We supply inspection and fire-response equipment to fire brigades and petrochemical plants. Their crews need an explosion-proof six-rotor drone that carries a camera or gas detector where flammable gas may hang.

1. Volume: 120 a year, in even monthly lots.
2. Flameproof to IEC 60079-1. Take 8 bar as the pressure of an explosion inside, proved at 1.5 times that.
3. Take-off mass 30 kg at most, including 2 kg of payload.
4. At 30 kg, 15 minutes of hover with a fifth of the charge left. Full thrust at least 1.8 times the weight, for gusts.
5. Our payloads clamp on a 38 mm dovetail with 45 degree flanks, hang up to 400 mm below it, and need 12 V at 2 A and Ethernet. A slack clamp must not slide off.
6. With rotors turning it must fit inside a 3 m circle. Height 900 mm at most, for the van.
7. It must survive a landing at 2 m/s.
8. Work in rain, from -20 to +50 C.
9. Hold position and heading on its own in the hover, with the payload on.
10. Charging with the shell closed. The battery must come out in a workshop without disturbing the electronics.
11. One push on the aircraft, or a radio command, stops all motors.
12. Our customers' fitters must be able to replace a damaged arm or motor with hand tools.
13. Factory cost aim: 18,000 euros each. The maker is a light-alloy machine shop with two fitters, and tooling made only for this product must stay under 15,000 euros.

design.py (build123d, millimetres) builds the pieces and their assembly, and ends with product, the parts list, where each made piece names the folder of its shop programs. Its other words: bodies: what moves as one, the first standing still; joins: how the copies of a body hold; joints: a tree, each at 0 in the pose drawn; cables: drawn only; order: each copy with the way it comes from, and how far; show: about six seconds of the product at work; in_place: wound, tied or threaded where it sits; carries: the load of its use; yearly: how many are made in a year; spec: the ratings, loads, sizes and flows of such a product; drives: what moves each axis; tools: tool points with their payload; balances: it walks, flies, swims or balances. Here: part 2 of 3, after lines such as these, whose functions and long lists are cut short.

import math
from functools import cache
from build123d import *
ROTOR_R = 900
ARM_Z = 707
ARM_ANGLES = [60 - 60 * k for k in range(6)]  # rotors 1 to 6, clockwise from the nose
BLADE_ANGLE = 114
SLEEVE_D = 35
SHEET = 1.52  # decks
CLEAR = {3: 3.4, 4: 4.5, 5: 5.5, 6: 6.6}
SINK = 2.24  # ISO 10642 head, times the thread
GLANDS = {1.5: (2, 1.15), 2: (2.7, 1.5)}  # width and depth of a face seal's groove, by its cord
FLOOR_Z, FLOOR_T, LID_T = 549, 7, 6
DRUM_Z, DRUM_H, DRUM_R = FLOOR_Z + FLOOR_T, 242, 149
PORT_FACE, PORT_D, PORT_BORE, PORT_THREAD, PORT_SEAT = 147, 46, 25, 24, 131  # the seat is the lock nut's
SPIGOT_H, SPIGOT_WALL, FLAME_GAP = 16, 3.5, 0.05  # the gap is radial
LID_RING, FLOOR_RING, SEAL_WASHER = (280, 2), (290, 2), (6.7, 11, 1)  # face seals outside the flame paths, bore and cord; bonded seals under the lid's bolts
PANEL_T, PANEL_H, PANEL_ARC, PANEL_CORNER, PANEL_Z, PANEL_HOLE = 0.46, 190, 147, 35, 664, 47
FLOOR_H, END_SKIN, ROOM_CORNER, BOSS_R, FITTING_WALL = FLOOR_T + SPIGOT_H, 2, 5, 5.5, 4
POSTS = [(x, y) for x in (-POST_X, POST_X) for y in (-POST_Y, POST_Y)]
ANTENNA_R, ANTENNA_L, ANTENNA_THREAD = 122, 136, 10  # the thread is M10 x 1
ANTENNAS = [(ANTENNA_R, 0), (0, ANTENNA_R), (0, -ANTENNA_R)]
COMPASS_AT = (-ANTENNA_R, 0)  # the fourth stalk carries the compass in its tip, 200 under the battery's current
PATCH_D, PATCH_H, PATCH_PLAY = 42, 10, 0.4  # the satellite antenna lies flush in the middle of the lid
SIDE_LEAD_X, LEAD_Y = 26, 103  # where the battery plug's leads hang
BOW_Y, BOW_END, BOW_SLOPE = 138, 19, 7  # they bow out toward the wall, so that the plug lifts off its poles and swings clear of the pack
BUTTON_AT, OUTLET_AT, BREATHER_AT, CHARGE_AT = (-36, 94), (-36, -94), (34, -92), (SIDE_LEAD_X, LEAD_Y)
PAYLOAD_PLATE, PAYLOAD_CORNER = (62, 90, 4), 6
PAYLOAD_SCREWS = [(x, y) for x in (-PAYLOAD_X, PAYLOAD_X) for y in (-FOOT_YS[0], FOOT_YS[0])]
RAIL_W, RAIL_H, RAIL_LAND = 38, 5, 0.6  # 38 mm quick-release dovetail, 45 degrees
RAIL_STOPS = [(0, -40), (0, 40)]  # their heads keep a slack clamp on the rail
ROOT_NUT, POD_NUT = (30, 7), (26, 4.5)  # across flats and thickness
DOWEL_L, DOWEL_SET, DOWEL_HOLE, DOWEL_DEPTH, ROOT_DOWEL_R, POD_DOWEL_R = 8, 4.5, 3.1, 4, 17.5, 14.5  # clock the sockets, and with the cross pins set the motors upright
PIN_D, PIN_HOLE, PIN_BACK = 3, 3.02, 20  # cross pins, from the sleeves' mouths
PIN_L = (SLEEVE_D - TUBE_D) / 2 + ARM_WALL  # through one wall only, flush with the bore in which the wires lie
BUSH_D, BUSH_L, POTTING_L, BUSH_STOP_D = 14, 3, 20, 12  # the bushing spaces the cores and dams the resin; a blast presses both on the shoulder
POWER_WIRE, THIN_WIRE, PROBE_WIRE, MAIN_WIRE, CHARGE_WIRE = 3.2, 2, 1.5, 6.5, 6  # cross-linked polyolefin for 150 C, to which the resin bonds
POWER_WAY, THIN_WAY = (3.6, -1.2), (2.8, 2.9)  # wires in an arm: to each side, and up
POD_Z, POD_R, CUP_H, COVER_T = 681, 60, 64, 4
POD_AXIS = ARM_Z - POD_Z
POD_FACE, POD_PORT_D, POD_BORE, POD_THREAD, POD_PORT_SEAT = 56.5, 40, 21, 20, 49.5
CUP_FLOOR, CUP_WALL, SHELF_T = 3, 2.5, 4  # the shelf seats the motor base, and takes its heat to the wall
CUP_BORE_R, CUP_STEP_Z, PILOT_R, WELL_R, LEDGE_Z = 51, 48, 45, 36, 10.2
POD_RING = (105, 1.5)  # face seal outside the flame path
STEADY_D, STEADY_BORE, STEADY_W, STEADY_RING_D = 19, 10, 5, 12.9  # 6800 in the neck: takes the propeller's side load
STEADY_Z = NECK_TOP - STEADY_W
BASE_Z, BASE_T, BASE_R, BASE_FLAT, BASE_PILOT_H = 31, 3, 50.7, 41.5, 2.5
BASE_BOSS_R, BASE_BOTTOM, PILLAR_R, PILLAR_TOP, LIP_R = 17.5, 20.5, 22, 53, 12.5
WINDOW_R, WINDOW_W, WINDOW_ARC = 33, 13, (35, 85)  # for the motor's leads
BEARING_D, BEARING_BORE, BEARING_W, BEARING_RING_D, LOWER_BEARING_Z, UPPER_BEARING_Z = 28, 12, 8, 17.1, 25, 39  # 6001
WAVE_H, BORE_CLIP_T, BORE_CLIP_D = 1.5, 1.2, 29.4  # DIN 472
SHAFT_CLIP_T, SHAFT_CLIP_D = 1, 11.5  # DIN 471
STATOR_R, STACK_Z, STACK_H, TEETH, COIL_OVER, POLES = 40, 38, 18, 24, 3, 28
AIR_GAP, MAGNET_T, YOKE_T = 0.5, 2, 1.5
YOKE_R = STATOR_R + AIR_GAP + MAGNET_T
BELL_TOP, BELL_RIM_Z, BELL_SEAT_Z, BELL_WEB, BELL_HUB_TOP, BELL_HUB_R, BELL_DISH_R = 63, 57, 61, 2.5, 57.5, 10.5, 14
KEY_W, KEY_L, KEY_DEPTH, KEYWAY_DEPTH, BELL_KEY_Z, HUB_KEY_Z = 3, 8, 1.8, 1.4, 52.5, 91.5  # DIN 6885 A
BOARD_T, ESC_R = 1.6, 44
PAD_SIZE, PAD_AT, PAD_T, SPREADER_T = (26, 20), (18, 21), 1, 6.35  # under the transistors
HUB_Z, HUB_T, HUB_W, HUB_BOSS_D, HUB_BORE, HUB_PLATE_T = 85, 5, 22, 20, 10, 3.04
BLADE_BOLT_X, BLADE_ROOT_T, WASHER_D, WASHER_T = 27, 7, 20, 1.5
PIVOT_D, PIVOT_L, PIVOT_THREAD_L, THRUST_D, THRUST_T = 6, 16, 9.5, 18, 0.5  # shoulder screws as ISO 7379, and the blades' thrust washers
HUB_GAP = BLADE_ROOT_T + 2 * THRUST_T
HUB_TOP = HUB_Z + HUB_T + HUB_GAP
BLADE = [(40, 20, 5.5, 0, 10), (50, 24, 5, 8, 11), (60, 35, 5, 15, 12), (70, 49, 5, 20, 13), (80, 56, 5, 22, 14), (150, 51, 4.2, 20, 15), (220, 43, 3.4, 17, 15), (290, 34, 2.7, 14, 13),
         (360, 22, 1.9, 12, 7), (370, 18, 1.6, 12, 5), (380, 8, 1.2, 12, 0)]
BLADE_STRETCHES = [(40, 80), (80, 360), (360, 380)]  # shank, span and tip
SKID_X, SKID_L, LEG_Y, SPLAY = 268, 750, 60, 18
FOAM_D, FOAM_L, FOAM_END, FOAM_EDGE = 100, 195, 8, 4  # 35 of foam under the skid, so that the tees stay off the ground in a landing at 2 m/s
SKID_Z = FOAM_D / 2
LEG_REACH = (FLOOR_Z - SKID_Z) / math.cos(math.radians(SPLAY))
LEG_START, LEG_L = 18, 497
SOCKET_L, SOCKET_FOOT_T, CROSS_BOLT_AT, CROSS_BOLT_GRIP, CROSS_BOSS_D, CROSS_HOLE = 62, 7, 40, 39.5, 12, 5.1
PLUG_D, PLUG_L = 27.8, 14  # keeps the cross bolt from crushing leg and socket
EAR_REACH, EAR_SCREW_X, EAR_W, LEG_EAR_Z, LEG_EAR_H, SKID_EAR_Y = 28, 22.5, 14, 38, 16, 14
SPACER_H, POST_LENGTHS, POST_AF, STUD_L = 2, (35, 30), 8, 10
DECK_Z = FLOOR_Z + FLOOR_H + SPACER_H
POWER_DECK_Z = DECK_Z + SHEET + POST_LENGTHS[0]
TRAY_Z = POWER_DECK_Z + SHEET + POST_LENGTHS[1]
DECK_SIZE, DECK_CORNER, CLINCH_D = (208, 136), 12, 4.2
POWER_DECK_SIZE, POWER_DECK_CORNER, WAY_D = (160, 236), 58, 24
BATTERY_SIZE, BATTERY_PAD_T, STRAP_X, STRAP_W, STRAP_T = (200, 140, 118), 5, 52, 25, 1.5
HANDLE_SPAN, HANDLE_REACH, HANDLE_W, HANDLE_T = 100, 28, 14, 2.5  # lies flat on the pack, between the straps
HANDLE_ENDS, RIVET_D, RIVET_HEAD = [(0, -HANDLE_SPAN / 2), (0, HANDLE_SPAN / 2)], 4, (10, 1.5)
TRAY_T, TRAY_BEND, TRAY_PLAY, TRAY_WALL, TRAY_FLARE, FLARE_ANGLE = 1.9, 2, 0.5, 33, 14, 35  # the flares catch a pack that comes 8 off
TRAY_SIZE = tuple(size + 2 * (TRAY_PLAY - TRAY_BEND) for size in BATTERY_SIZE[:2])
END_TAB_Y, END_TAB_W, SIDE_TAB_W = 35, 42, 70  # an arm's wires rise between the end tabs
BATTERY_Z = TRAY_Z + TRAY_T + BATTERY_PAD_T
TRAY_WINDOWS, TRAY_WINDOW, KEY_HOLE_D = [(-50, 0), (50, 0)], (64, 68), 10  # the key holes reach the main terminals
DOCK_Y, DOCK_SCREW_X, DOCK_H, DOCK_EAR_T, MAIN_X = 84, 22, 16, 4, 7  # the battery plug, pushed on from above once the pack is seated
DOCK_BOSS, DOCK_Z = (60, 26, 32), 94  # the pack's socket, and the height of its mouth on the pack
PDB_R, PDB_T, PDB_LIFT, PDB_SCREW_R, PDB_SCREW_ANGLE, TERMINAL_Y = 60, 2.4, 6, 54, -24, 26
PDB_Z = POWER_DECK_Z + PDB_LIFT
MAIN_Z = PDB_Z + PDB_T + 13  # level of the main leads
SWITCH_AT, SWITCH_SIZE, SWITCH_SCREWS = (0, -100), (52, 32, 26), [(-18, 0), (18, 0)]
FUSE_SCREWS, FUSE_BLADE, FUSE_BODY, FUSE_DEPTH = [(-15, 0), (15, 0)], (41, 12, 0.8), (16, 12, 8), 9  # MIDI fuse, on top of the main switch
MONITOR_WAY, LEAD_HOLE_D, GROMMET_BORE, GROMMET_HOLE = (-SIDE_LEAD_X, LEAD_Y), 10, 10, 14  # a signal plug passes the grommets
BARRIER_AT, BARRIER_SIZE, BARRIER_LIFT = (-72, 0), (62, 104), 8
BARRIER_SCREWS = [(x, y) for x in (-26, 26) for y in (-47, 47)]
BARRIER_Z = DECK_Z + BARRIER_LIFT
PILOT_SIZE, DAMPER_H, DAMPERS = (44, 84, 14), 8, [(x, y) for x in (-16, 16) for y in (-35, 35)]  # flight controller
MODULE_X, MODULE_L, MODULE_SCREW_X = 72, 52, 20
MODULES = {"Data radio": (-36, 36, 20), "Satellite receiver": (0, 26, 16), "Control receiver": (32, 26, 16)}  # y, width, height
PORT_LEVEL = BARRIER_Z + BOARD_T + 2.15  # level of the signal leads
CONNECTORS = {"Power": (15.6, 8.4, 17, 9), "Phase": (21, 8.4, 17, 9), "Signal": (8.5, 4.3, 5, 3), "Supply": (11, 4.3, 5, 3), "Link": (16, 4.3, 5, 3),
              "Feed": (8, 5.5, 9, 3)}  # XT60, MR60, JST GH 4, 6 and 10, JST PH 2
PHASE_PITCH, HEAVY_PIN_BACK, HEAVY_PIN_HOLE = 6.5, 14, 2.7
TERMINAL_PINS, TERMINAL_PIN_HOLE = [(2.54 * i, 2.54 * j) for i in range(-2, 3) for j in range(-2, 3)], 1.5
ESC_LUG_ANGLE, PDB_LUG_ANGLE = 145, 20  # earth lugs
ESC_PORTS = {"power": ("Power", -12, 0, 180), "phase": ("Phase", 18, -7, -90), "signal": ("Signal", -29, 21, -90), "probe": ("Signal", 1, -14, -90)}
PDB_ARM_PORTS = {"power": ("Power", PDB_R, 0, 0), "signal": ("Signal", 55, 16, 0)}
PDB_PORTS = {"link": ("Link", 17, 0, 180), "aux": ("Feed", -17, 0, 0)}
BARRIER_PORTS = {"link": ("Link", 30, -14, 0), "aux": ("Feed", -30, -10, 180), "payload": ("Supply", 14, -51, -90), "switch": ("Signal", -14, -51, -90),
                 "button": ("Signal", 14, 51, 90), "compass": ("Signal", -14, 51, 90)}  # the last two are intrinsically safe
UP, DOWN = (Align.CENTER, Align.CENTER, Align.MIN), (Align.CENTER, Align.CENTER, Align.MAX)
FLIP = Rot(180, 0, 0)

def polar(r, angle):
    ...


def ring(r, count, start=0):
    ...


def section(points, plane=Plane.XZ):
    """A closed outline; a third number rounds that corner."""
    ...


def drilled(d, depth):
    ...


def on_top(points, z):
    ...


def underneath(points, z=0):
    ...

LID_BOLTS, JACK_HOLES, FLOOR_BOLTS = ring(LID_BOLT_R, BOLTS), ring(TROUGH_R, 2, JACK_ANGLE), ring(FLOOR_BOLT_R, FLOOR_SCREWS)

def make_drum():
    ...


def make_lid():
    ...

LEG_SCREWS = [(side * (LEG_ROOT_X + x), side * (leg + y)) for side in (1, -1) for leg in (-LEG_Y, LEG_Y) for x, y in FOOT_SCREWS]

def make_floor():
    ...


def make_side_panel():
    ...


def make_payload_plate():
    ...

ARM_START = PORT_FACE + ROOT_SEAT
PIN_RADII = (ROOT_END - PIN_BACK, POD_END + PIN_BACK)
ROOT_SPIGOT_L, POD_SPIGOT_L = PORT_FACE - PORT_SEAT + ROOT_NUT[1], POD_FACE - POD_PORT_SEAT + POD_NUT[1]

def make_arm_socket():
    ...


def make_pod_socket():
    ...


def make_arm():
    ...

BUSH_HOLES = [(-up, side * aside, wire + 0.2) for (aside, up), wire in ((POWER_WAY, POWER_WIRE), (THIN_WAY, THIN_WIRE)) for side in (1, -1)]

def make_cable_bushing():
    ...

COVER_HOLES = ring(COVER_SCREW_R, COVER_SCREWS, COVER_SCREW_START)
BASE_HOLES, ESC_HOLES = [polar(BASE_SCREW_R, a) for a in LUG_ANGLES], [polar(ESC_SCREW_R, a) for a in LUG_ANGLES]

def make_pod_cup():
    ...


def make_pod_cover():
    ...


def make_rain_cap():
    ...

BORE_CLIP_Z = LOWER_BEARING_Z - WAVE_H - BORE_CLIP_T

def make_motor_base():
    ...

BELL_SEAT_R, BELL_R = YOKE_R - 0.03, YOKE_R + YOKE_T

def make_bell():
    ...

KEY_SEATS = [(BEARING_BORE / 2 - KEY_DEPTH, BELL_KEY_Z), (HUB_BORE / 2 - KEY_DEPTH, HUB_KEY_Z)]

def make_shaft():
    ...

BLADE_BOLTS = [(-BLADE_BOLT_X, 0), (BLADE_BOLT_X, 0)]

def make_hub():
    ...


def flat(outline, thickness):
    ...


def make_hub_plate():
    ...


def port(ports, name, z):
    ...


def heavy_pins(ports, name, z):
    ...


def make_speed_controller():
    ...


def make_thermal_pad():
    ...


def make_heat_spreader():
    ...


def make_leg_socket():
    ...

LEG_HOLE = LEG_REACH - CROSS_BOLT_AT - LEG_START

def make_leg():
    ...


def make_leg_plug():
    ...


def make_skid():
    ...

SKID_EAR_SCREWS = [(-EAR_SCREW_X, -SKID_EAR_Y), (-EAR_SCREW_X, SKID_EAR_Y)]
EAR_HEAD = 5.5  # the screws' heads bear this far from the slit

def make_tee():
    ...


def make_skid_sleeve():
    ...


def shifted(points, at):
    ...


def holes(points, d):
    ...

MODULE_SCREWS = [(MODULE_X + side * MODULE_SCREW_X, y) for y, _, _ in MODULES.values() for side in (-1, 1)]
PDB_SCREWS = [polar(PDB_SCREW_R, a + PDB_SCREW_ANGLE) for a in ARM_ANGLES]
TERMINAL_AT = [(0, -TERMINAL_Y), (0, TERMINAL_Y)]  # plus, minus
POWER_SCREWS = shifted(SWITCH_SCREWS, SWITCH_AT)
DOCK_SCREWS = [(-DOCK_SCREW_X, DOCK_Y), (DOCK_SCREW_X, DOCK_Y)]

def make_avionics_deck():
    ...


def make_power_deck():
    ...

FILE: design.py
# Side, edge, middle and width
TRAY_TABS = [*[(side, TRAY_SIZE[0] / 2, y, END_TAB_W) for side in (0, 180) for y in (-END_TAB_Y, END_TAB_Y)], *[(side, TRAY_SIZE[1] / 2, 0, SIDE_TAB_W) for side in (90, -90)]]


def tray_windows():
    with Locations(*TRAY_WINDOWS):
        RectangleRounded(*TRAY_WINDOW, 8, mode=Mode.SUBTRACT)


@cache
def tray_floor_outline():
    with BuildSketch() as sketch:
        RectangleRounded(*TRAY_SIZE, 8)
        tray_windows()
        holes(POSTS, CLEAR[5])
        holes(TERMINAL_AT, KEY_HOLE_D)
    return sketch.sketch


def tray_tab(edge):
    outer = TRAY_BEND + TRAY_T
    (out, up), (back, rise) = polar(TRAY_FLARE, 90 - FLARE_ANGLE), polar(TRAY_T, 180 - FLARE_ANGLE)
    tip, knee = (edge + outer + out, TRAY_WALL + up), TRAY_WALL + TRAY_T * math.tan(math.radians(FLARE_ANGLE / 2))
    return [(edge - 1, 0), (edge + outer, 0, outer), (edge + outer, TRAY_WALL, TRAY_BEND), tip, (tip[0] + back, tip[1] + rise), (edge + TRAY_BEND, knee, outer),
            (edge + TRAY_BEND, TRAY_T, TRAY_BEND), (edge - 1, TRAY_T)]


@cache
def make_battery_tray():
    with BuildPart() as tray:
        extrude(tray_floor_outline(), TRAY_T, dir=(0, 0, 1))
        for side, edge, middle, width in TRAY_TABS:
            extrude(section(tray_tab(edge), Plane.XZ.rotated((0, 0, side)).offset(middle)), width / 2, both=True)
    return tray.part


@cache
def battery_pad_outline():
    with BuildSketch() as sketch:
        RectangleRounded(TRAY_SIZE[0] - 2, TRAY_SIZE[1] - 1, 8)
        tray_windows()
        holes(POSTS + TERMINAL_AT, 11)
    return sketch.sketch


@cache
def make_battery_pad():
    return flat(battery_pad_outline(), BATTERY_PAD_T)


@cache
def make_power_board():
    with BuildPart() as board:
        Cylinder(PDB_R, PDB_T, align=UP)
        with underneath(PDB_SCREWS):
            drilled(3.2, PDB_T)
        with underneath([(0, 0)]):
            drilled(WAY_D, PDB_T)
        with PolarLocations(0, len(ARM_ANGLES)), Locations(*heavy_pins(PDB_ARM_PORTS, "power", PDB_T)):
            drilled(HEAVY_PIN_HOLE, PDB_T)
        with underneath([pin for at in TERMINAL_AT for pin in shifted(TERMINAL_PINS, at)]):
            drilled(TERMINAL_PIN_HOLE, PDB_T)
    return board.part


@cache
def make_barrier_board():
    with BuildPart() as board:
        Box(*BARRIER_SIZE, BOARD_T, align=UP)
        with underneath(BARRIER_SCREWS):
            drilled(3.2, BOARD_T)
    return board.part


# ======== Bought parts
def hexagon(across, z, height, mode=Mode.ADD):
    with BuildSketch(Plane.XY.offset(z)) as sketch:
        RegularPolygon(across / 2, 6, major_radius=False)
    extrude(sketch.sketch, height, mode=mode)


@cache
def make_screw(standard, d, length):
    r, tip = d / 2, 0.12 * d
    if standard == "ISO4762":
        head = {3: 5.5, 4: 7, 5: 8.5, 6: 10}[d] / 2
        top, key, outline = d, {3: 2.5, 4: 3, 5: 4, 6: 5}[d], [(r, 0), (head, 0), (head, 0.9 * d), (head - 0.1 * d, d)]
    elif standard == "ISO7380":
        top, key, outline = 0.55 * d, {3: 2, 4: 2.5, 5: 3}[d], [(r, 0), (0.95 * d, 0), (0.95 * d, 0.25 * d, 0.2 * d), (0.45 * d, 0.55 * d)]
    else:
        top, key, outline = 0, {4: 2.5, 6: 4}[d], [(r, r - SINK * r), (SINK * r, 0)]
    with BuildPart() as screw:
        revolve(section([(0, -length), (r - tip, -length), (r, tip - length), *outline, (0, top)]), Axis.Z)
        hexagon(key, top, -0.4 * d, Mode.SUBTRACT)
    return screw.part


@cache
def make_ring(bore, outside, height):
    with BuildPart() as piece:
        Cylinder(outside / 2, height, align=UP)
        Cylinder(bore / 2, height, align=UP, mode=Mode.SUBTRACT)
    return piece.part


@cache
def make_shoulder_screw():
    r, end = PIVOT_D / 2 - 0.01, -PIVOT_L - PIVOT_THREAD_L
    with BuildPart() as screw:
        revolve(section([(0, end), (1.9, end), (2.5, end + 0.6), (2.5, -PIVOT_L), (r, -PIVOT_L), (r, 0), (5, 0), (5, 4), (4.5, 4.5), (0, 4.5)]), Axis.Z)
        hexagon(3, 4.5, -2.5, Mode.SUBTRACT)
    return screw.part


@cache
def make_socket_nut(thread, across, height):
    with BuildPart() as nut:
        hexagon(across, 0, height)
        Cylinder(thread / 2, height, align=UP, mode=Mode.SUBTRACT)
    return nut.part


@cache
def make_potting():
    with BuildPart() as resin:
        Cylinder(BUSH_D / 2 - 0.02, POTTING_L, align=UP)
        for x, y, d in BUSH_HOLES:
            with on_top([(x, y)], POTTING_L):
                drilled(d, POTTING_L)
    return resin.part


@cache
def make_lock_nut():
    with BuildPart() as nut:
        hexagon(8, 0, 4.7)
        revolve(section([(0, 4.7), (3.75, 4.7), (3.2, 6.2), (0, 6.2)]), Axis.Z)
        Cylinder(2.5, 6.2, align=UP, mode=Mode.SUBTRACT)
    return nut.part


@cache
def make_dome_nut():
    with BuildPart() as nut:
        hexagon(8, 0, 4)
        revolve(section([(0, 4), (3.8, 4), (3.8, 10, 3.6), (0, 10)]), Axis.Z)
        Cylinder(2.5, 6, align=UP, mode=Mode.SUBTRACT)
    return nut.part


@cache
def make_pin(length):
    with BuildPart() as pin:
        Cylinder(PIN_D / 2, length, align=UP)
        chamfer(pin.edges().filter_by(GeomType.CIRCLE), 0.3)
    return pin.part


@cache
def make_o_ring(bore, cord):
    with BuildPart() as o_ring:
        Torus(bore / 2 + cord / 2, cord / 2)
    return o_ring.part


@cache
def make_outer_ring(ring_d, outside, width):
    """With the balls and the seals, which reach to the inner ring."""
    r, seal, race = outside / 2, ring_d / 2 + 0.15, (0.55 * outside + 0.45 * ring_d) / 2
    with BuildPart() as outer:
        revolve(section([(race, 0), (r, 0), (r, width), (race, width), (race, width - 0.3), (seal, width - 0.3), (seal, 0.3), (race, 0.3)]), Axis.Z)
    return outer.part


@cache
def make_circlip(bore, outside, thickness):
    with BuildPart() as clip:
        add(make_ring(bore, outside, thickness))
        Box(outside, 2, thickness, align=(Align.MAX, Align.CENTER, Align.MIN), mode=Mode.SUBTRACT)
    return clip.part


@cache
def make_key():
    with BuildPart() as key:
        with BuildSketch(Plane.YZ):
            SlotOverall(KEY_L, KEY_W, rotation=90)
        extrude(amount=KEY_W)
    return key.part


TOOTH_W, COIL_IN, COIL_OUT = 3.6, PILLAR_R + 4, STATOR_R - 1.5


@cache
def make_stator():
    with BuildPart() as stator:
        with BuildSketch():
            Circle(STATOR_R)
            Circle(COIL_OUT + 0.3, mode=Mode.SUBTRACT)
            with PolarLocations(STATOR_R, TEETH, 180 / TEETH):
                Rectangle(4, 2, mode=Mode.SUBTRACT)
            with PolarLocations((PILLAR_R + STATOR_R) / 2, TEETH):
                Rectangle(STATOR_R - PILLAR_R - 1, TOOTH_W)
            Circle(COIL_IN - 0.3)
            Circle(PILLAR_R, mode=Mode.SUBTRACT)
        extrude(amount=STACK_H)
    return stator.part


@cache
def make_winding():
    """One coil on each tooth, joined by the ring of links under them."""
    spread = math.tan(math.pi / TEETH)
    with BuildPart() as winding:
        with BuildSketch(Plane.XY.offset(-COIL_OVER)):
            with PolarLocations(0, TEETH):
                Polygon(*[(r, side * (r * spread - 0.3)) for r, side in ((COIL_IN, -1), (COIL_OUT - 0.2, -1), (COIL_OUT - 0.2, 1), (COIL_IN, 1))], align=None)
        extrude(amount=STACK_H + 2 * COIL_OVER)
        with Locations((0, 0, -COIL_OVER)):
            add(make_ring(2 * COIL_IN + 2, 2 * COIL_OUT - 2, 1.5))
        with PolarLocations((PILLAR_R + STATOR_R) / 2, TEETH):
            Box(STATOR_R - PILLAR_R, TOOTH_W, STACK_H, align=UP, mode=Mode.SUBTRACT)
    return winding.part


@cache
def make_magnet_ring():
    with BuildPart() as rotor:
        with BuildSketch():
            Circle(YOKE_R + 0.1)
            Circle(STATOR_R + AIR_GAP, mode=Mode.SUBTRACT)
            with PolarLocations(YOKE_R, POLES):
                Rectangle(3 * MAGNET_T, 1.8, mode=Mode.SUBTRACT)
        extrude(amount=STACK_H)
        with Locations((0, 0, -1)):
            add(make_ring(2 * YOKE_R, 2 * BELL_R, BELL_SEAT_Z - STACK_Z + 1))
    return rotor.part


def aerofoil(r, chord, thick, pitch, lead, hand):
    """A cambered section at radius r; hand 1 leads toward +y."""
    c, s = math.cos(math.radians(pitch)), math.sin(math.radians(pitch))
    camber = 0.04 * chord * min(pitch / 12, 1)
    sides = []
    for side in (1, -1):
        poles = [(0, 0), (0, side * 0.6 * thick), (0.35 * chord, 2.25 * camber + side * 0.7 * thick), (chord, side * 0.3)]
        poles = [(lead - back, up - camber / 2) for back, up in poles]
        sides.append(Edge.make_bezier(*[(r - BLADE_BOLT_X, hand * (u * c - v * s), u * s + v * c) for u, v in poles]))
    return Face(Wire([*sides, Edge.make_line(sides[0] @ 1, sides[1] @ 1)]))


@cache
def make_blade(hand):
    with BuildPart() as blade:
        for inner, outer in BLADE_STRETCHES:
            loft([aerofoil(*row, hand) for row in BLADE if inner <= row[0] <= outer])
        with BuildSketch(Plane.XY.offset(-BLADE_ROOT_T / 2)) as root:
            Circle(HUB_W / 2)
            Rectangle(BLADE[0][0] - BLADE_BOLT_X, HUB_W, align=(Align.MIN, Align.CENTER))
            Circle(PIVOT_D / 2 + 0.02, mode=Mode.SUBTRACT)
        extrude(root.sketch, BLADE_ROOT_T)
    return blade.part


def keyed_mouth(kind, play):
    width, height, _, _ = CONNECTORS[kind]
    y, low, high, key = width / 2 - 0.7 - play, 0.7 + play, height - 0.7 - play, height / 4
    return section([(-y, low), (y - key, low), (y, low + key), (y, high - key), (y - key, high), (-y, high)], Plane.YZ)


@cache
def make_socket(kind):
    width, height, length, _ = CONNECTORS[kind]
    with BuildPart() as socket:
        Box(length, width, height, align=(Align.MAX, Align.CENTER, Align.MIN))
        extrude(keyed_mouth(kind, 0), length / 2, dir=(-1, 0, 0), mode=Mode.SUBTRACT)
    return socket.part


@cache
def make_plug(kind):
    width, height, socket, length = CONNECTORS[kind]
    with BuildPart() as plug:
        with Locations((0, 0, height / 2)):
            Box(length, width, height - 0.4, align=(Align.MIN, Align.CENTER, Align.CENTER))
        extrude(keyed_mouth(kind, 0.03), socket / 2, dir=(-1, 0, 0))
    return plug.part


LUG_L, LUG_T, LUG_AXIS = 11, 0.6, 1.6


@cache
def make_earth_lug():
    with BuildPart() as lug:
        with BuildSketch():
            Circle(3)
            Rectangle(7, 2.6, align=(Align.MIN, Align.CENTER))
            Circle(1.6, mode=Mode.SUBTRACT)
        extrude(amount=LUG_T)
        with Locations((LUG_L - 2.5, 0, LUG_AXIS)):
            Cylinder(1.5, 5, rotation=(0, 90, 0))
    return lug.part


TERMINAL_W = 13


@cache
def make_terminal():
    height = MAIN_Z - PDB_Z - PDB_T
    with BuildPart() as terminal:
        Box(TERMINAL_W, TERMINAL_W, height + 5.5, align=UP)
        with Locations(Pos(0, TERMINAL_W / 2, height) * Rot(-90, 0, 0)):
            drilled(MAIN_WIRE + 0.5, 1.5)
        hexagon(4, height + 5.5, -1.5, Mode.SUBTRACT)
    return terminal.part


CASE_DEPTH = 7


def case(size, screws, corner=3):
    """A bought unit's case on z = 0, with M3 holes in its underside."""
    with BuildSketch() as sketch:
        RectangleRounded(size[0], size[1], corner)
    extrude(sketch.sketch, size[2])
    with underneath(screws):
        drilled(3, CASE_DEPTH)


def stubs(points, size):
    """Sockets on a case, with their plugs in."""
    with Locations(*points):
        Box(*size)


DECK_TOP, POWER_TOP, TRAY_TOP = DECK_Z + SHEET, POWER_DECK_Z + SHEET, TRAY_Z + TRAY_T
FUSE_Z = POWER_TOP + SWITCH_SIZE[2]
STUB = 3
PILOT_PORTS = {"barrier": (-1, BARRIER_PORTS["link"][2]), **{name: (1, min(max(y, -28), 28)) for name, (y, _, _) in MODULES.items()}}
PILOT_TOP, PILOT_LINK_X, MONITOR_X = DECK_TOP + DAMPER_H + PILOT_SIZE[2], 4, 8
SWITCH_IN_X, ETHERNET_X, COAX_X, RADIO_COAX_Y, ETHERNET_LEVEL = 18, 56, 86, -28, PORT_LEVEL + 4


@cache
def make_flight_controller():
    level = PORT_LEVEL - DECK_TOP - DAMPER_H
    with BuildPart() as unit:
        case(PILOT_SIZE, DAMPERS)
        stubs([(side * PILOT_SIZE[0] / 2, y, level + 0.3) for side, y in PILOT_PORTS.values()], (2 * STUB, 10, 4.3))
        stubs([(MONITOR_X, PILOT_SIZE[1] / 2, level + 0.3)], (8, 2 * STUB, 4.3))
        stubs([(PILOT_LINK_X, 0, PILOT_SIZE[2])], (4.3, 16, 2 * STUB))
    return unit.part


@cache
def make_module(name):
    y, width, height = MODULES[name]
    level = PORT_LEVEL - DECK_TOP
    coax = {"Data radio": [(COAX_X - MODULE_X, -width / 2, level), (MODULE_L / 2, RADIO_COAX_Y - y, level), (ETHERNET_X - MODULE_X, -width / 2, ETHERNET_LEVEL - DECK_TOP)],
            "Satellite receiver": [(MODULE_L / 2, 0, level)], "Control receiver": [(COAX_X - MODULE_X, width / 2, level)]}
    with BuildPart() as unit:
        case((MODULE_L, width, height), [(-MODULE_SCREW_X, 0), (MODULE_SCREW_X, 0)])
        stubs([(-MODULE_L / 2, PILOT_PORTS[name][1] - y, level)], (2 * STUB, 10, 4.3))
        stubs(coax[name], (2 * STUB, 2 * STUB, 2 * STUB))
    return unit.part


@cache
def make_main_switch():
    with BuildPart() as unit:
        case(SWITCH_SIZE, SWITCH_SCREWS)
        stubs([(x, SWITCH_SIZE[1] / 2, MAIN_Z - POWER_TOP) for x in (SWITCH_IN_X, 0)], (10, 2 * STUB, 9))
        stubs([(0, 0, 0)], (6, 4.3, 2 * STUB))
        with on_top(FUSE_SCREWS, SWITCH_SIZE[2]):
            drilled(5, FUSE_DEPTH)
    return unit.part


@cache
def make_main_fuse():
    with BuildPart() as fuse:
        Box(*FUSE_BLADE, align=UP)
        Box(*FUSE_BODY, align=UP)
        with underneath(FUSE_SCREWS):
            drilled(CLEAR[5], FUSE_BLADE[2])
    return fuse.part


DOCK_NOSE, DOCK_POLES, POLE_D, POLE_L = (30, 14, 12), [(MAIN_X, DOCK_Y), (-MAIN_X, DOCK_Y)], 8, 20
DOCK_END = BATTERY_SIZE[1] / 2 + DOCK_BOSS[1]


def dock_nose(play, z):
    x, y = DOCK_NOSE[0] / 2 + play, DOCK_NOSE[1] / 2 + play
    return section([(-x, -y), (x - 4, -y), (x, 4 - y), (x, y - 4), (x - 4, y), (-x, y)], Plane((0, DOCK_Y, z)))


@cache
def make_battery_contact():
    """A pole, the bar over it, and the tail that takes the lead."""
    reach = LEAD_Y - DOCK_Y
    with BuildPart() as contact:
        revolve(section([(0, 6), (POLE_D / 2, 6), (POLE_D / 2, -POLE_L, 1.5), (0, -POLE_L)]), Axis.Z)
        with Locations((0, reach)):
            Cylinder(POLE_D / 2, 6, align=UP)
        with BuildSketch(Plane.XY.offset(6)):
            with Locations((0, reach / 2)):
                SlotCenterToCenter(reach, POLE_D, rotation=90)
        extrude(amount=2.5)
    return contact.part


@cache
def make_battery_plug():
    near, far = BATTERY_SIZE[1] / 2 + 3, LEAD_Y + 7
    with BuildPart() as plug:
        for width, height in ((DOCK_BOSS[0], DOCK_EAR_T), (DOCK_NOSE[0] + 2, DOCK_H)):
            with BuildSketch():
                with Locations((0, (near + far) / 2)):
                    RectangleRounded(width, far - near, 3)
            extrude(amount=height)
        extrude(dock_nose(0, 0), DOCK_NOSE[2], dir=(0, 0, -1))
        with underneath(DOCK_SCREWS):
            drilled(CLEAR[3], DOCK_EAR_T)
        with on_top(DOCK_POLES, 0):
            add(make_battery_contact(), mode=Mode.SUBTRACT)
    return plug.part


@cache
def make_grommet():
    bore, neck, flange, lip = GROMMET_BORE / 2, GROMMET_HOLE / 2, GROMMET_HOLE / 2 + 1.5, 2
    with BuildPart() as grommet:
        revolve(section([(bore, -lip), (flange, -lip, 1), (flange, 0), (neck, 0), (neck, SHEET), (flange, SHEET), (flange, SHEET + lip, 1), (bore, SHEET + lip)]), Axis.Z)
    return grommet.part


@cache
def make_battery():
    with BuildPart() as battery:
        with BuildSketch():
            RectangleRounded(BATTERY_SIZE[0], BATTERY_SIZE[1], 10)
        extrude(amount=BATTERY_SIZE[2])
        fillet(battery.edges().group_by(Axis.Z)[-1], 3)
        with Locations((0, DOCK_END, DOCK_Z)):
            Box(*DOCK_BOSS, align=(Align.CENTER, Align.MAX, Align.MAX))
        extrude(dock_nose(0.1, DOCK_Z), DOCK_NOSE[2], dir=(0, 0, -1), mode=Mode.SUBTRACT)
        with on_top(DOCK_POLES, DOCK_Z):
            drilled(POLE_D, POLE_L + 1)
        with on_top(DOCK_SCREWS, DOCK_Z):
            drilled(3, CASE_DEPTH)
        with on_top(HANDLE_ENDS, BATTERY_SIZE[2]):  # the handle's rivets
            Cylinder(RIVET_D / 2, HANDLE_T, align=UP)
        with on_top(HANDLE_ENDS, BATTERY_SIZE[2] + HANDLE_T):
            Cylinder(RIVET_HEAD[0] / 2, RIVET_HEAD[1], align=UP)
    return battery.part


@cache
def make_battery_handle():
    """A webbing loop, riveted to the pack's case at both ends."""
    with BuildPart() as handle:
        with BuildSketch():
            SlotArc(Edge.make_three_point_arc(HANDLE_ENDS[0], (HANDLE_REACH, 0), HANDLE_ENDS[1]), HANDLE_W)
            with Locations(*HANDLE_ENDS):
                Circle(RIVET_D / 2, mode=Mode.SUBTRACT)
        extrude(amount=HANDLE_T)
    return handle.part


@cache
def make_strap():
    width, height = BATTERY_SIZE[1], BATTERY_Z + BATTERY_SIZE[2] - TRAY_Z
    half = lambda t: [(TRAY_SIZE[1] / 2 + t, -t, 0.1 + t), (TRAY_SIZE[1] / 2 + t, TRAY_T - t / 10), (width / 2 + t, BATTERY_Z - TRAY_Z - t / 10), (width / 2 + t, height + t, 3 + t)]
    loop = lambda t: section(half(t) + [(-y, *rest) for y, *rest in half(t)[::-1]], Plane.YZ)
    with BuildPart() as strap:
        extrude(loop(STRAP_T), STRAP_W / 2, both=True)
        extrude(loop(0), STRAP_W / 2, both=True, mode=Mode.SUBTRACT)
    return strap.part


POST_THREAD = 10


@cache
def make_post(length):
    with BuildPart() as post:
        hexagon(POST_AF, 0, length)
        Cylinder(2.5, STUD_L, align=DOWN)
        with on_top([(0, 0)], length):
            drilled(5, POST_THREAD)
    return post.part


DAMPER_STUD = 4.5


@cache
def make_damper():
    with BuildPart() as damper:
        Cylinder(4, DAMPER_H, align=UP)
        Cylinder(1.5, DAMPER_H + DAMPER_STUD, align=UP)
        with underneath([(0, 0)]):
            drilled(3, 4)
    return damper.part


FITTING_THREAD_L, FITTING_TOP = 14, FLOOR_H + 3


def fitting(thread, across, head):
    """A flameproof fitting: its thread goes up through the floor, with its terminals above and its hexagon below."""
    hexagon(across, 0, -head)
    Cylinder(thread / 2, FITTING_THREAD_L, align=UP)
    Cylinder(thread / 2 - 2, FITTING_TOP, align=UP)


@cache
def make_antenna():
    with BuildPart() as antenna:
        fitting(ANTENNA_THREAD, 13, 6)
        revolve(section([(0, -6), (5.5, -6), (5.5, -60), (4.5, -66), (4.5, -ANTENNA_L, 3), (0, -ANTENNA_L)]), Axis.Z)
    return antenna.part


PATCH_STUD_L, PATCH_TAIL = LID_T + SPIGOT_H - PATCH_H, 8


@cache
def make_satellite_antenna():
    """From its seat in the lid's well; a pin spanner turns it."""
    with BuildPart() as antenna:
        Cylinder((PATCH_D - PATCH_PLAY) / 2, PATCH_H, align=UP)
        Cylinder(ANTENNA_THREAD / 2, PATCH_STUD_L, align=DOWN)
        Cylinder(ANTENNA_THREAD / 2 - 2, PATCH_STUD_L + PATCH_TAIL, align=DOWN)
        with on_top(ring(PATCH_D / 2 - 3, 2), PATCH_H):
            drilled(2, 2)
    return antenna.part


@cache
def make_stop_button():
    with BuildPart() as button:
        fitting(16, 20, 5)
        revolve(section([(0, -5), (7, -5), (7, -9, 2), (0, -9)]), Axis.Z)
    return button.part


@cache
def make_capped_socket():
    with BuildPart() as socket:
        fitting(16, 20, 5)
        revolve(section([(0, -5), (9, -5), (9, -14, 1.5), (0, -14)]), Axis.Z)
    return socket.part


@cache
def make_breather():
    with BuildPart() as breather:
        fitting(12, 16, 5)
        revolve(section([(0, -5), (6, -5), (6, -8, 1.5), (0, -8)]), Axis.Z)
    return breather.part


# ======== Where each copy stands
def within(frames, *places):
    return [frame * place for frame in frames for place in places]


def standing(points, z):
    return [Pos(x, y, z) for x, y in points]


def hanging(points, z):
    return [Pos(x, y, z) * FLIP for x, y in points]


def in_gland(o_ring, face, into=-1):
    """An O-ring on the floor of its groove."""
    cord = o_ring[1]
    return Pos(0, 0, face + into * (GLANDS[cord][1] - cord / 2))


ARMS = [Rot(0, 0, a) for a in ARM_ANGLES]
PODS = within(ARMS, Pos(ROTOR_R, 0, POD_Z))
ROTORS = within(PODS, Rot(0, 0, BLADE_ANGLE))
SIDES = [Rot(0, 0, 0), Rot(0, 0, 180)]
LEGS = within(SIDES, *[Pos(SKID_X, y, SKID_Z) * Rot(0, -SPLAY, 0) for y in (-LEG_Y, LEG_Y)])
OUTWARD, INWARD = Rot(0, 90, 0), Rot(0, -90, 0)
ROOT_SOCKETS, POD_SOCKETS = within(ARMS, Pos(PORT_FACE, 0, ARM_Z) * OUTWARD), within(PODS, Pos(-POD_FACE, 0, POD_AXIS) * INWARD)
SPIGOT_ENDS = within(ROOT_SOCKETS, Pos(0, 0, -ROOT_SPIGOT_L)) + within(POD_SOCKETS, Pos(0, 0, -POD_SPIGOT_L) * Rot(0, 0, 180))
DOWELS = within(ROOT_SOCKETS, Pos(0, ROOT_DOWEL_R, DOWEL_SET - DOWEL_L)) + within(POD_SOCKETS, Pos(0, POD_DOWEL_R, DOWEL_SET - DOWEL_L))
BLADE_ROOTS = within(SIDES, Pos(BLADE_BOLT_X, 0, HUB_Z + HUB_T + HUB_GAP / 2))
BEARINGS = within(PODS, Pos(0, 0, LOWER_BEARING_Z), Pos(0, 0, UPPER_BEARING_Z))
LID_Z, ESC_TOP, PDB_TOP, BARRIER_TOP = DRUM_Z + DRUM_H, LEDGE_Z + BOARD_T, PDB_Z + PDB_T, BARRIER_Z + BOARD_T
BARRIER = Pos(*BARRIER_AT)
ESC_LUG, PDB_LUG = Pos(*ESC_HOLES[2], ESC_TOP) * Rot(0, 0, ESC_LUG_ANGLE), Pos(*PDB_SCREWS[1], PDB_TOP) * Rot(0, 0, PDB_LUG_ANGLE)
TERMINALS = [Pos(*at, PDB_TOP) * Rot(0, 0, facing) for at, facing in zip(TERMINAL_AT, (180, 0))]
PLUG_Z = BATTERY_Z + DOCK_Z

# Each connector: its kind, the board that carries it, and its mouth
FITTED = [*[(ESC_PORTS[name][0], f"Speed controller-{k}", pod * port(ESC_PORTS, name, ESC_TOP)) for k, pod in enumerate(PODS, 1) for name in ESC_PORTS],
          *[(PDB_ARM_PORTS[name][0], "Power board-1", arm * port(PDB_ARM_PORTS, name, PDB_TOP)) for arm in ARMS for name in PDB_ARM_PORTS],
          *[(PDB_PORTS[name][0], "Power board-1", port(PDB_PORTS, name, PDB_TOP)) for name in PDB_PORTS],
          *[(BARRIER_PORTS[name][0], "Barrier board-1", BARRIER * port(BARRIER_PORTS, name, BARRIER_TOP)) for name in BARRIER_PORTS]]
MOUTHS = {kind: [at for its, _, at in FITTED if its == kind] for kind in CONNECTORS}

# All are A4-80. Those of lid, covers and battery plug are greased; the rest, without a lock nut, have a locking patch, DIN 267-28, which their names leave out
SCREWS = {  # standard, thread, length, places
    "Lid bolt": ("ISO4762", 6, 16, standing(LID_BOLTS, LID_Z + LID_T + SEAL_WASHER[2])),
    "Floor screw": ("ISO10642", 6, 16, hanging(FLOOR_BOLTS, FLOOR_Z)),
    "Payload screw": ("ISO10642", 4, 10, hanging(PAYLOAD_SCREWS, FLOOR_Z - PAYLOAD_PLATE[2])),
    "Rail stop screw": ("ISO4762", 3, 5, hanging(RAIL_STOPS, FLOOR_Z - PAYLOAD_PLATE[2] - RAIL_H)),
    "Leg screw": ("ISO4762", 5, 16, hanging(LEG_SCREWS, FLOOR_Z - SOCKET_FOOT_T)),
    "Cross bolt": ("ISO4762", 5, 45, within(LEGS, Pos(CROSS_BOLT_GRIP / 2, 0, LEG_REACH - CROSS_BOLT_AT) * OUTWARD)),
    "Pinch screw": ("ISO4762", 4, 14, within(LEGS, *hanging(SKID_EAR_SCREWS, -EAR_HEAD), Pos(-EAR_SCREW_X, -EAR_HEAD, LEG_EAR_Z) * Rot(90, 0, 0))),
    "Cover screw": ("ISO7380", 3, 10, within(PODS, *standing(COVER_HOLES, CUP_H + COVER_T))),
    "Motor screw": ("ISO4762", 3, 8, within(PODS, *standing(BASE_HOLES, BASE_Z + BASE_T))),
    "Controller screw": ("ISO4762", 3, 6, within(PODS, *standing(ESC_HOLES[:2], ESC_TOP), ESC_LUG * Pos(0, 0, LUG_T))),
    "Hub screw": ("ISO7380", 4, 12, within(ROTORS, Pos(0, 0, HUB_TOP + HUB_PLATE_T + WASHER_T))),
    "Tray screw": ("ISO7380", 5, 10, standing(POSTS, TRAY_TOP)),
    "Board screw": ("ISO4762", 3, 8, within(ARMS, PDB_LUG * Pos(0, 0, LUG_T)) + standing(shifted(BARRIER_SCREWS, BARRIER_AT), BARRIER_TOP)),
    "Damper screw": ("ISO7380", 3, 5, hanging(DAMPERS, DECK_Z)),
    "Unit screw": ("ISO7380", 3, 6, hanging(MODULE_SCREWS, DECK_Z) + hanging(POWER_SCREWS, POWER_DECK_Z)),
    "Fuse screw": ("ISO4762", 5, 8, standing(shifted(FUSE_SCREWS, SWITCH_AT), FUSE_Z + FUSE_BLADE[2])),
    "Dock screw": ("ISO4762", 3, 10, standing(DOCK_SCREWS, PLUG_Z + DOCK_EAR_T)),
}


def screws(name):
    *size, places = SCREWS[name]
    return [place * make_screw(*size) for place in places]


def copies(piece, places):
    return [place * piece for place in places]


if __name__ == "__main__":
    assembly = Compound(children=[
        Pos(0, 0, DRUM_Z) * make_drum(),  # Drum-1
        Pos(0, 0, LID_Z) * make_lid(),  # Lid-1
        Pos(0, 0, FLOOR_Z) * make_floor(),  # Floor-1
        in_gland(LID_RING, LID_Z) * make_o_ring(*LID_RING),  # Lid seal-1
        in_gland(FLOOR_RING, DRUM_Z, 1) * make_o_ring(*FLOOR_RING),  # Floor seal-1
        Pos(0, 0, LID_Z + LID_T - PATCH_H) * make_satellite_antenna(),  # Satellite antenna-1
        *copies(make_ring(*SEAL_WASHER), standing(LID_BOLTS, LID_Z + LID_T)),  # Sealing washer
        *screws("Lid bolt"),  # Lid bolt
        *screws("Floor screw"),  # Floor screw
        *copies(make_side_panel(), within(SIDES, Pos(0, 0, PANEL_Z))),  # Side panel
        *copies(make_arm_socket(), ROOT_SOCKETS),  # Arm socket
        *copies(make_pod_socket(), POD_SOCKETS),  # Pod socket
        *copies(make_cable_bushing(), within(SPIGOT_ENDS, Pos(0, 0, POTTING_L))),  # Cable bushing
        *copies(make_potting(), SPIGOT_ENDS),  # Potting
        *copies(make_pin(DOWEL_L), DOWELS),  # Dowel
        *copies(make_socket_nut(PORT_THREAD, *ROOT_NUT), SPIGOT_ENDS[:6]),  # Arm nut
        *copies(make_socket_nut(POD_THREAD, *POD_NUT), within(SPIGOT_ENDS[6:], Rot(0, 0, 90))),  # Pod nut
        *copies(make_arm(), within(ARMS, Pos(ARM_START, 0, ARM_Z) * OUTWARD)),  # Arm
        *copies(make_pin(PIN_L), within(ARMS, *[Pos(r, SLEEVE_D / 2, ARM_Z) * Rot(90, 0, 0) for r in PIN_RADII])),  # Cross pin
        *copies(make_pod_cup(), PODS),  # Pod cup
        *copies(make_pod_cover(), within(PODS, Pos(0, 0, CUP_H))),  # Pod cover
        *copies(make_o_ring(*POD_RING), within(PODS, in_gland(POD_RING, CUP_H))),  # Pod seal
        *screws("Cover screw"),  # Cover screw
        *copies(make_heat_spreader(), within(PODS, Pos(*PAD_AT, CUP_FLOOR))),  # Heat spreader
        *copies(make_thermal_pad(), within(PODS, Pos(*PAD_AT, CUP_FLOOR + SPREADER_T))),  # Thermal pad
        *copies(make_speed_controller(), within(PODS, Pos(0, 0, LEDGE_Z))),  # Speed controller
        *screws("Controller screw"),  # Controller screw
        *copies(make_motor_base(), PODS),  # Motor base
        *screws("Motor screw"),  # Motor screw
        *copies(make_stator(), within(PODS, Pos(0, 0, STACK_Z))),  # Stator
        *copies(make_winding(), within(PODS, Pos(0, 0, STACK_Z))),  # Winding
        *copies(make_outer_ring(BEARING_RING_D, BEARING_D, BEARING_W), BEARINGS),  # Bearing outer ring
        *copies(make_ring(BEARING_BORE, BEARING_RING_D, BEARING_W), BEARINGS),  # Bearing inner ring
        *copies(make_outer_ring(STEADY_RING_D, STEADY_D, STEADY_W), within(PODS, Pos(0, 0, STEADY_Z))),  # Neck outer ring
        *copies(make_ring(STEADY_BORE, STEADY_RING_D, STEADY_W), within(PODS, Pos(0, 0, STEADY_Z))),  # Neck inner ring
        *copies(make_ring(15.5, STEADY_D - 0.5, WAVE_H), within(PODS, Pos(0, 0, STEADY_Z - WAVE_H))),  # Neck wave spring
        *copies(make_ring(23, BEARING_D - 0.5, WAVE_H), within(PODS, Pos(0, 0, LOWER_BEARING_Z - WAVE_H))),  # Wave spring
        *copies(make_circlip(23.6, BORE_CLIP_D, BORE_CLIP_T), within(PODS, Pos(0, 0, BORE_CLIP_Z))),  # Bore circlip
        *copies(make_shaft(), ROTORS),  # Shaft
        *copies(make_key(), within(ROTORS, *[Pos(x, 0, z) for x, z in KEY_SEATS])),  # Key
        *copies(make_bell(), ROTORS),  # Bell
        *copies(make_magnet_ring(), within(ROTORS, Pos(0, 0, STACK_Z))),  # Magnet ring
        *copies(make_circlip(SHAFT_CLIP_D, 16, SHAFT_CLIP_T), within(ROTORS, Pos(0, 0, BELL_HUB_TOP))),  # Shaft circlip
        *copies(make_rain_cap(), ROTORS),  # Rain cap
        *copies(make_hub(), within(ROTORS, Pos(0, 0, HUB_Z))),  # Hub
        *copies(make_hub_plate(), within(ROTORS, Pos(0, 0, HUB_TOP))),  # Hub plate
        *copies(make_ring(4.3, WASHER_D, WASHER_T), within(ROTORS, Pos(0, 0, HUB_TOP + HUB_PLATE_T))),  # Hub washer
        *screws("Hub screw"),  # Hub screw
        *copies(make_blade(-1), within(ROTORS[0::2], *BLADE_ROOTS)),  # Clockwise blade
        *copies(make_blade(1), within(ROTORS[1::2], *BLADE_ROOTS)),  # Anticlockwise blade
        *copies(make_ring(PIVOT_D + 0.1, THRUST_D, THRUST_T), within(ROTORS, *standing(BLADE_BOLTS, HUB_Z + HUB_T), *hanging(BLADE_BOLTS, HUB_TOP))),  # Thrust washer
        *copies(make_shoulder_screw(), within(ROTORS, *standing(BLADE_BOLTS, HUB_TOP + HUB_PLATE_T))),  # Blade bolt
        *copies(make_lock_nut(), within(ROTORS, *hanging(BLADE_BOLTS, HUB_Z))),  # Blade nut
        *copies(make_leg_socket(), within(LEGS, Pos(0, 0, LEG_REACH))),  # Leg socket
        *screws("Leg screw"),  # Leg screw
        *copies(make_leg(), within(LEGS, Pos(0, 0, LEG_START))),  # Leg
        *copies(make_leg_plug(), within(LEGS, Pos(0, 0, LEG_START + LEG_HOLE + PLUG_L / 2) * FLIP)),  # Leg plug
        *screws("Cross bolt"),  # Cross bolt
        *copies(make_dome_nut(), within(LEGS, Pos(-CROSS_BOLT_GRIP / 2, 0, LEG_REACH - CROSS_BOLT_AT) * INWARD)),  # Dome nut
        *copies(make_tee(), LEGS),  # Tee
        *screws("Pinch screw"),  # Pinch screw
        *copies(make_skid(), within(SIDES, Pos(SKID_X, SKID_L / 2 - FOAM_END, SKID_Z) * Rot(90, 0, 0))),  # Skid
        *copies(make_skid_sleeve(), within(SIDES, *[Pos(SKID_X, end * (SKID_L / 2 - FOAM_L), SKID_Z) * Rot(-90 * end, 0, 0) for end in (-1, 1)])),  # Skid sleeve
        *copies(make_antenna(), standing(ANTENNAS, FLOOR_Z)),  # Antenna
        Pos(*COMPASS_AT, FLOOR_Z) * make_antenna(),  # Compass-1
        Pos(*BUTTON_AT, FLOOR_Z) * make_stop_button(),  # Stop button-1
        Pos(*OUTLET_AT, FLOOR_Z) * make_capped_socket(),  # Payload socket-1
        Pos(*CHARGE_AT, FLOOR_Z) * make_capped_socket(),  # Charge socket-1
        Pos(*BREATHER_AT, FLOOR_Z) * make_breather(),  # Breather-1
        Pos(0, 0, FLOOR_Z) * FLIP * make_payload_plate(),  # Payload plate-1
        *screws("Rail stop screw"),  # Rail stop screw
        *screws("Payload screw"),  # Payload screw
        *copies(make_ring(5.3, 10, SPACER_H), standing(POSTS, FLOOR_Z + FLOOR_H)),  # Deck spacer
        *copies(make_post(POST_LENGTHS[0]), standing(POSTS, DECK_TOP)),  # Lower post
        *copies(make_post(POST_LENGTHS[1]), standing(POSTS, POWER_TOP)),  # Upper post
        Pos(0, 0, DECK_Z) * make_avionics_deck(),  # Avionics deck-1
        *copies(make_damper(), standing(DAMPERS, DECK_TOP)),  # Damper
        *screws("Damper screw"),  # Damper screw
        Pos(0, 0, DECK_TOP + DAMPER_H) * make_flight_controller(),  # Flight controller-1
        Pos(MODULE_X, MODULES["Data radio"][0], DECK_TOP) * make_module("Data radio"),  # Data radio-1
        Pos(MODULE_X, MODULES["Satellite receiver"][0], DECK_TOP) * make_module("Satellite receiver"),  # Satellite receiver-1
        Pos(MODULE_X, MODULES["Control receiver"][0], DECK_TOP) * make_module("Control receiver"),  # Control receiver-1
        *copies(make_ring(3, CLINCH_D, BARRIER_LIFT), standing(shifted(BARRIER_SCREWS, BARRIER_AT), DECK_Z)),  # Barrier standoff
        Pos(*BARRIER_AT, BARRIER_Z) * make_barrier_board(),  # Barrier board-1
        Pos(0, 0, POWER_DECK_Z) * make_power_deck(),  # Power deck-1
        *copies(make_grommet(), standing([MONITOR_WAY, CHARGE_AT], POWER_DECK_Z)),  # Grommet
        *copies(make_ring(3, CLINCH_D, PDB_LIFT), standing(PDB_SCREWS, POWER_DECK_Z)),  # Power standoff
        Pos(0, 0, PDB_Z) * make_power_board(),  # Power board-1
        *copies(make_terminal(), TERMINALS),  # Main terminal
        *copies(make_earth_lug(), within(PODS, ESC_LUG) + within(ARMS, PDB_LUG)),  # Earth lug
        *screws("Board screw"),  # Board screw
        Pos(*SWITCH_AT, POWER_TOP) * make_main_switch(),  # Main switch-1
        Pos(*SWITCH_AT, FUSE_Z) * make_main_fuse(),  # Main fuse-1
        *screws("Fuse screw"),  # Fuse screw
        *screws("Unit screw"),  # Unit screw
        *copies(make_socket("Power"), MOUTHS["Power"]),  # Power socket
        *copies(make_plug("Power"), MOUTHS["Power"]),  # Power plug
        *copies(make_socket("Phase"), MOUTHS["Phase"]),  # Phase socket
        *copies(make_plug("Phase"), MOUTHS["Phase"]),  # Phase plug
        *copies(make_socket("Signal"), MOUTHS["Signal"]),  # Signal socket
        *copies(make_plug("Signal"), MOUTHS["Signal"]),  # Signal plug
        *copies(make_socket("Supply"), MOUTHS["Supply"]),  # Supply socket
        *copies(make_plug("Supply"), MOUTHS["Supply"]),  # Supply plug
        *copies(make_socket("Link"), MOUTHS["Link"]),  # Link socket
        *copies(make_plug("Link"), MOUTHS["Link"]),  # Link plug
        *copies(make_socket("Feed"), MOUTHS["Feed"]),  # Feed socket
        *copies(make_plug("Feed"), MOUTHS["Feed"]),  # Feed plug
        Pos(0, 0, TRAY_Z) * make_battery_tray(),  # Battery tray-1
        *screws("Dock screw"),  # Dock screw
        *screws("Tray screw"),  # Tray screw
        Pos(0, 0, TRAY_TOP) * make_battery_pad(),  # Battery pad-1
        Pos(0, 0, PLUG_Z) * make_battery_plug(),  # Battery plug-1
        *copies(make_battery_contact(), standing(DOCK_POLES, PLUG_Z)),  # Battery contact
        Pos(0, 0, BATTERY_Z) * make_battery(),  # Battery-1
        Pos(0, 0, BATTERY_Z + BATTERY_SIZE[2]) * make_battery_handle(),  # Battery handle-1
        *copies(make_strap(), standing([(-STRAP_X, 0), (STRAP_X, 0)], TRAY_Z)),  # Battery strap
    ])


# ======== Cables
def point(frame, x=0, y=0, z=0):
    return (frame * Pos(x, y, z)).position


def listed(vector, digits=2):
    return [round(v, digits) for v in vector]


def cable(d, colour, corners):
    """Straight runs between the corners, joined by bends of 3.3 diameters."""
    corners = [Vector(c) for c in corners]
    ways = [(b - a).normalized() for a, b in zip(corners, corners[1:])]
    through = [(corners[0], ways[0])]
    for corner, before, after in zip(corners[1:], ways, ways[1:]):
        half = math.radians(before.get_angle(after)) / 2
        reach = 3.3 * d * math.tan(half)
        through += [(corner - before * reach, before)]
        if half > 0.3:
            through += [(corner + (after - before).normalized() * reach * math.tan(half / 2), (before + after).normalized())]
        through += [(corner + after * reach, after)]
    through.append((corners[-1], ways[-1]))
    return {"d": d, "finish": f"{colour} plastic", "through": [["frame", listed(at), listed(way, 4)] for at, way in through]}


def lead_out(mouth, kind, run, aside=0):
    """Where a wire leaves a plug, and the end of its first straight run."""
    _, height, _, length = CONNECTORS[kind]
    return [point(mouth, length, aside, height / 2), point(mouth, length + run, aside, height / 2)]


# The motor's leads loop round to the window, long enough to be plugged in with the motor held over the cup.
# Socket, place across it, wire, colour, first straight run, the two or three corners of the loop, and angle at which it rises to the winding
MOTOR_LEADS = [("phase", PHASE_PITCH, POWER_WIRE, "blue", 11, [(51.5, -27, 16.4), (33, 14, 18.3)], 78), ("phase", 0, POWER_WIRE, "yellow", 15, [(49, -31, 20), (33, 14, 21.7)], 64),
               ("phase", -PHASE_PITCH, POWER_WIRE, "red", 19, [(48, -35, 23.6), (33, 14, 25.1)], 50), ("probe", 0, PROBE_WIRE, "white", 7, [(1, -24, 29), (32, -22, 29), (33, 14, 29)], 38)]
TWIST_AT, TWIST_DIP = (400, 450, 500), 5  # plus and minus change sides in the arm, as their keyed plugs face opposite ways


def arm_cables(arm, pod):
    """Harness of one arm, from the power board to the speed controller, and the motor's own leads."""
    board, esc = (lambda name: arm * port(PDB_ARM_PORTS, name, PDB_TOP)), (lambda name: pod * port(ESC_PORTS, name, ESC_TOP))
    root_mouth, mouth = PORT_FACE - ROOT_SPIGOT_L, POD_SPIGOT_L - POD_FACE
    riser, inner_riser = root_mouth - 11, root_mouth - 17
    (wide, low), (narrow, high) = POWER_WAY, THIN_WAY
    cables = []
    for aside, colour, dip in ((-wide, "red", 0), (wide, "black", TWIST_DIP)):
        start = lead_out(board("power"), "Power", riser - PDB_R - CONNECTORS["Power"][3], aside)
        twist = [point(arm, r, y, ARM_Z + low - drop) for r, y, drop in zip(TWIST_AT, (aside, 0, -aside), (0, dip + 1, 0))]
        end = lead_out(esc("power"), "Power", 5, aside)
        cables.append(cable(POWER_WIRE, colour, [*start, point(arm, riser, aside, ARM_Z + low), *twist, point(pod, mouth + 4, -aside, POD_AXIS + low), *end[::-1]]))
    lug_out = lambda lug: [point(lug, LUG_L, 0, LUG_AXIS), point(lug, LUG_L + 5, 0, LUG_AXIS)]
    for side, colour, start, end in ((1, "white", lead_out(board("signal"), "Signal", 10), lead_out(esc("signal"), "Signal", 5)), (-1, "green", lug_out(arm * PDB_LUG), lug_out(pod * ESC_LUG))):
        run = [point(arm, 88, side * 9, PDB_TOP + 12), point(arm, inner_riser, side * 9, PDB_TOP + 12), point(arm, inner_riser, side * narrow, ARM_Z + high), point(pod, mouth + 9, side * narrow, POD_AXIS + high)]
        cables.append(cable(THIN_WIRE, colour, [*start, *run, *end[::-1]]))
    for name, aside, d, colour, run, corners, rise in MOTOR_LEADS:
        start = lead_out(esc(name), ESC_PORTS[name][0], run, aside)
        loop = [*[point(pod, *corner) for corner in corners], *[point(pod, *polar(WINDOW_R, rise), z) for z in (corners[-1][2], STACK_Z - COIL_OVER)]]
        cables.append(cable(d, colour, start + loop))
    return cables


def drum_cables():
    barrier = lambda name, run: lead_out(BARRIER * port(BARRIER_PORTS, name, BARRIER_TOP), BARRIER_PORTS[name][0], run)
    power = lambda name, run: lead_out(port(PDB_PORTS, name, PDB_TOP), PDB_PORTS[name][0], run)
    level, above, fittings, under_lid = PORT_LEVEL, POWER_DECK_Z - 5, FLOOR_Z + FITTING_TOP, LID_Z - SPIGOT_H - PATCH_TAIL + 3
    terminal, switch_face, pilot_side = TERMINAL_Y + TERMINAL_W / 2 - 1.5, SWITCH_AT[1] + SWITCH_SIZE[1] / 2 + STUB, PILOT_SIZE[0] / 2 + STUB
    radio_face = MODULES["Data radio"][0] - MODULES["Data radio"][1] / 2 - STUB
    receiver_face, module_end = MODULES["Control receiver"][0] + MODULES["Control receiver"][1] / 2 + STUB, MODULE_X + MODULE_L / 2 + STUB
    aux, payload, button, enable, compass = barrier("aux", 9), barrier("payload", 22), barrier("button", 22), barrier("switch", 22), barrier("compass", 18)
    rise = lambda at, aside=0, to=level: [(at[0] + aside, at[1], fittings), (at[0] + aside, at[1], to)]
    lid_slack = [(x, y, under_lid) for x, y in ((0, ANTENNA_THREAD / 2 - 2), (0, 45), (-80, 45), (-80, -64), (111, -64))]
    bow_out = lambda x: [(x, LEAD_Y, PLUG_Z), (x, LEAD_Y, PLUG_Z - BOW_END), (x, BOW_Y, PLUG_Z - BOW_END - BOW_SLOPE)]
    bow_back = lambda x: [(x, BOW_Y, MAIN_Z + BOW_SLOPE), (x, LEAD_Y, MAIN_Z)]
    return [
        cable(MAIN_WIRE, "red", [*bow_out(MAIN_X), (MAIN_X, BOW_Y, MAIN_Z), (MAIN_X, 75, MAIN_Z), (SWITCH_IN_X, 40, MAIN_Z), (SWITCH_IN_X, switch_face, MAIN_Z)]),  # battery plus to fuse and switch
        cable(MAIN_WIRE, "red", [(0, switch_face, MAIN_Z), (0, -terminal, MAIN_Z)]),  # main switch to the power board
        cable(MAIN_WIRE, "black", [*bow_out(-MAIN_X), (-MAIN_X, BOW_Y, MAIN_Z), (-MAIN_X, 75, MAIN_Z), (0, 45, MAIN_Z), (0, terminal, MAIN_Z)]),  # battery minus to the power board
        cable(CHARGE_WIRE, "orange", [*bow_out(SIDE_LEAD_X), *bow_back(SIDE_LEAD_X), (*CHARGE_AT, fittings)]),  # charging pair and the charger's data
        cable(THIN_WIRE, "grey", [*bow_out(-SIDE_LEAD_X), *bow_back(-SIDE_LEAD_X), (*MONITOR_WAY, level), (MONITOR_X, 72, level), (MONITOR_X, PILOT_SIZE[1] / 2 + STUB, level)]),  # cell monitor and thermistor
        cable(2.5, "grey", [*power("link", PDB_PORTS["link"][1] - 3 - PILOT_LINK_X), (PILOT_LINK_X, 0, PILOT_TOP + STUB)]),  # six throttles and the bus voltage
        cable(THIN_WIRE, "red", [*power("aux", 8), (-6, 0, above), (-50, aux[1].Y, above), (aux[1].X, aux[1].Y, above), *aux[::-1]]),  # battery volts to the converters
        cable(2.5, "grey", [barrier("link", 1)[0], (-pilot_side, PILOT_PORTS["barrier"][1], level)]),  # 5 V, 12 V and data
        *[cable(THIN_WIRE, "grey", [(pilot_side, PILOT_PORTS[name][1], level), (MODULE_X - MODULE_L / 2 - STUB, PILOT_PORTS[name][1], level)]) for name in MODULES],
        cable(2.5, "red", [*payload, *rise(OUTLET_AT, -3)[::-1]]),  # the payload's 12 V
        cable(3.5, "grey", [*rise(OUTLET_AT, 3, ETHERNET_LEVEL), (ETHERNET_X, OUTLET_AT[1], ETHERNET_LEVEL), (ETHERNET_X, radio_face, ETHERNET_LEVEL)]),  # Ethernet: the payload's video and control
        cable(THIN_WIRE, "blue", [*button, *rise(BUTTON_AT)[::-1]]),  # intrinsically safe
        cable(THIN_WIRE, "blue", [*compass, (-108, compass[1].Y, level), (COMPASS_AT[0], 30, level), *rise(COMPASS_AT)[::-1]]),  # intrinsically safe
        cable(THIN_WIRE, "grey", [*enable, (-40, SWITCH_AT[1], level + 9), (*SWITCH_AT, level + 9), (*SWITCH_AT, POWER_TOP - STUB)]),  # enable and current sense
        cable(THIN_WIRE, "brown", [*lid_slack, (111, -64, level + 15), (111, 0, level + 15), (111, 0, level), (module_end, 0, level)]),  # its slack lets the lid up far enough to unplug it
        cable(THIN_WIRE, "brown", [*rise(ANTENNAS[0]), (ANTENNA_R, RADIO_COAX_Y, level), (module_end, RADIO_COAX_Y, level)]),
        cable(THIN_WIRE, "brown", [*rise(ANTENNAS[1]), (45, 118, level), (COAX_X, 85, level), (COAX_X, receiver_face, level)]),
        cable(THIN_WIRE, "brown", [*rise(ANTENNAS[2]), (45, -118, level), (COAX_X, -85, level), (COAX_X, radio_face, level)]),
    ]


# ======== Joins and order of assembly
def some(name, k, each=1):
    """The copies of a piece that belong to the k-th arm, pod or leg."""
    return [f"{name}-{each * (k - 1) + n}" for n in range(1, each + 1)]


def every(name, count, first=1):
    return [f"{name}-{n}" for n in range(first, first + count)]
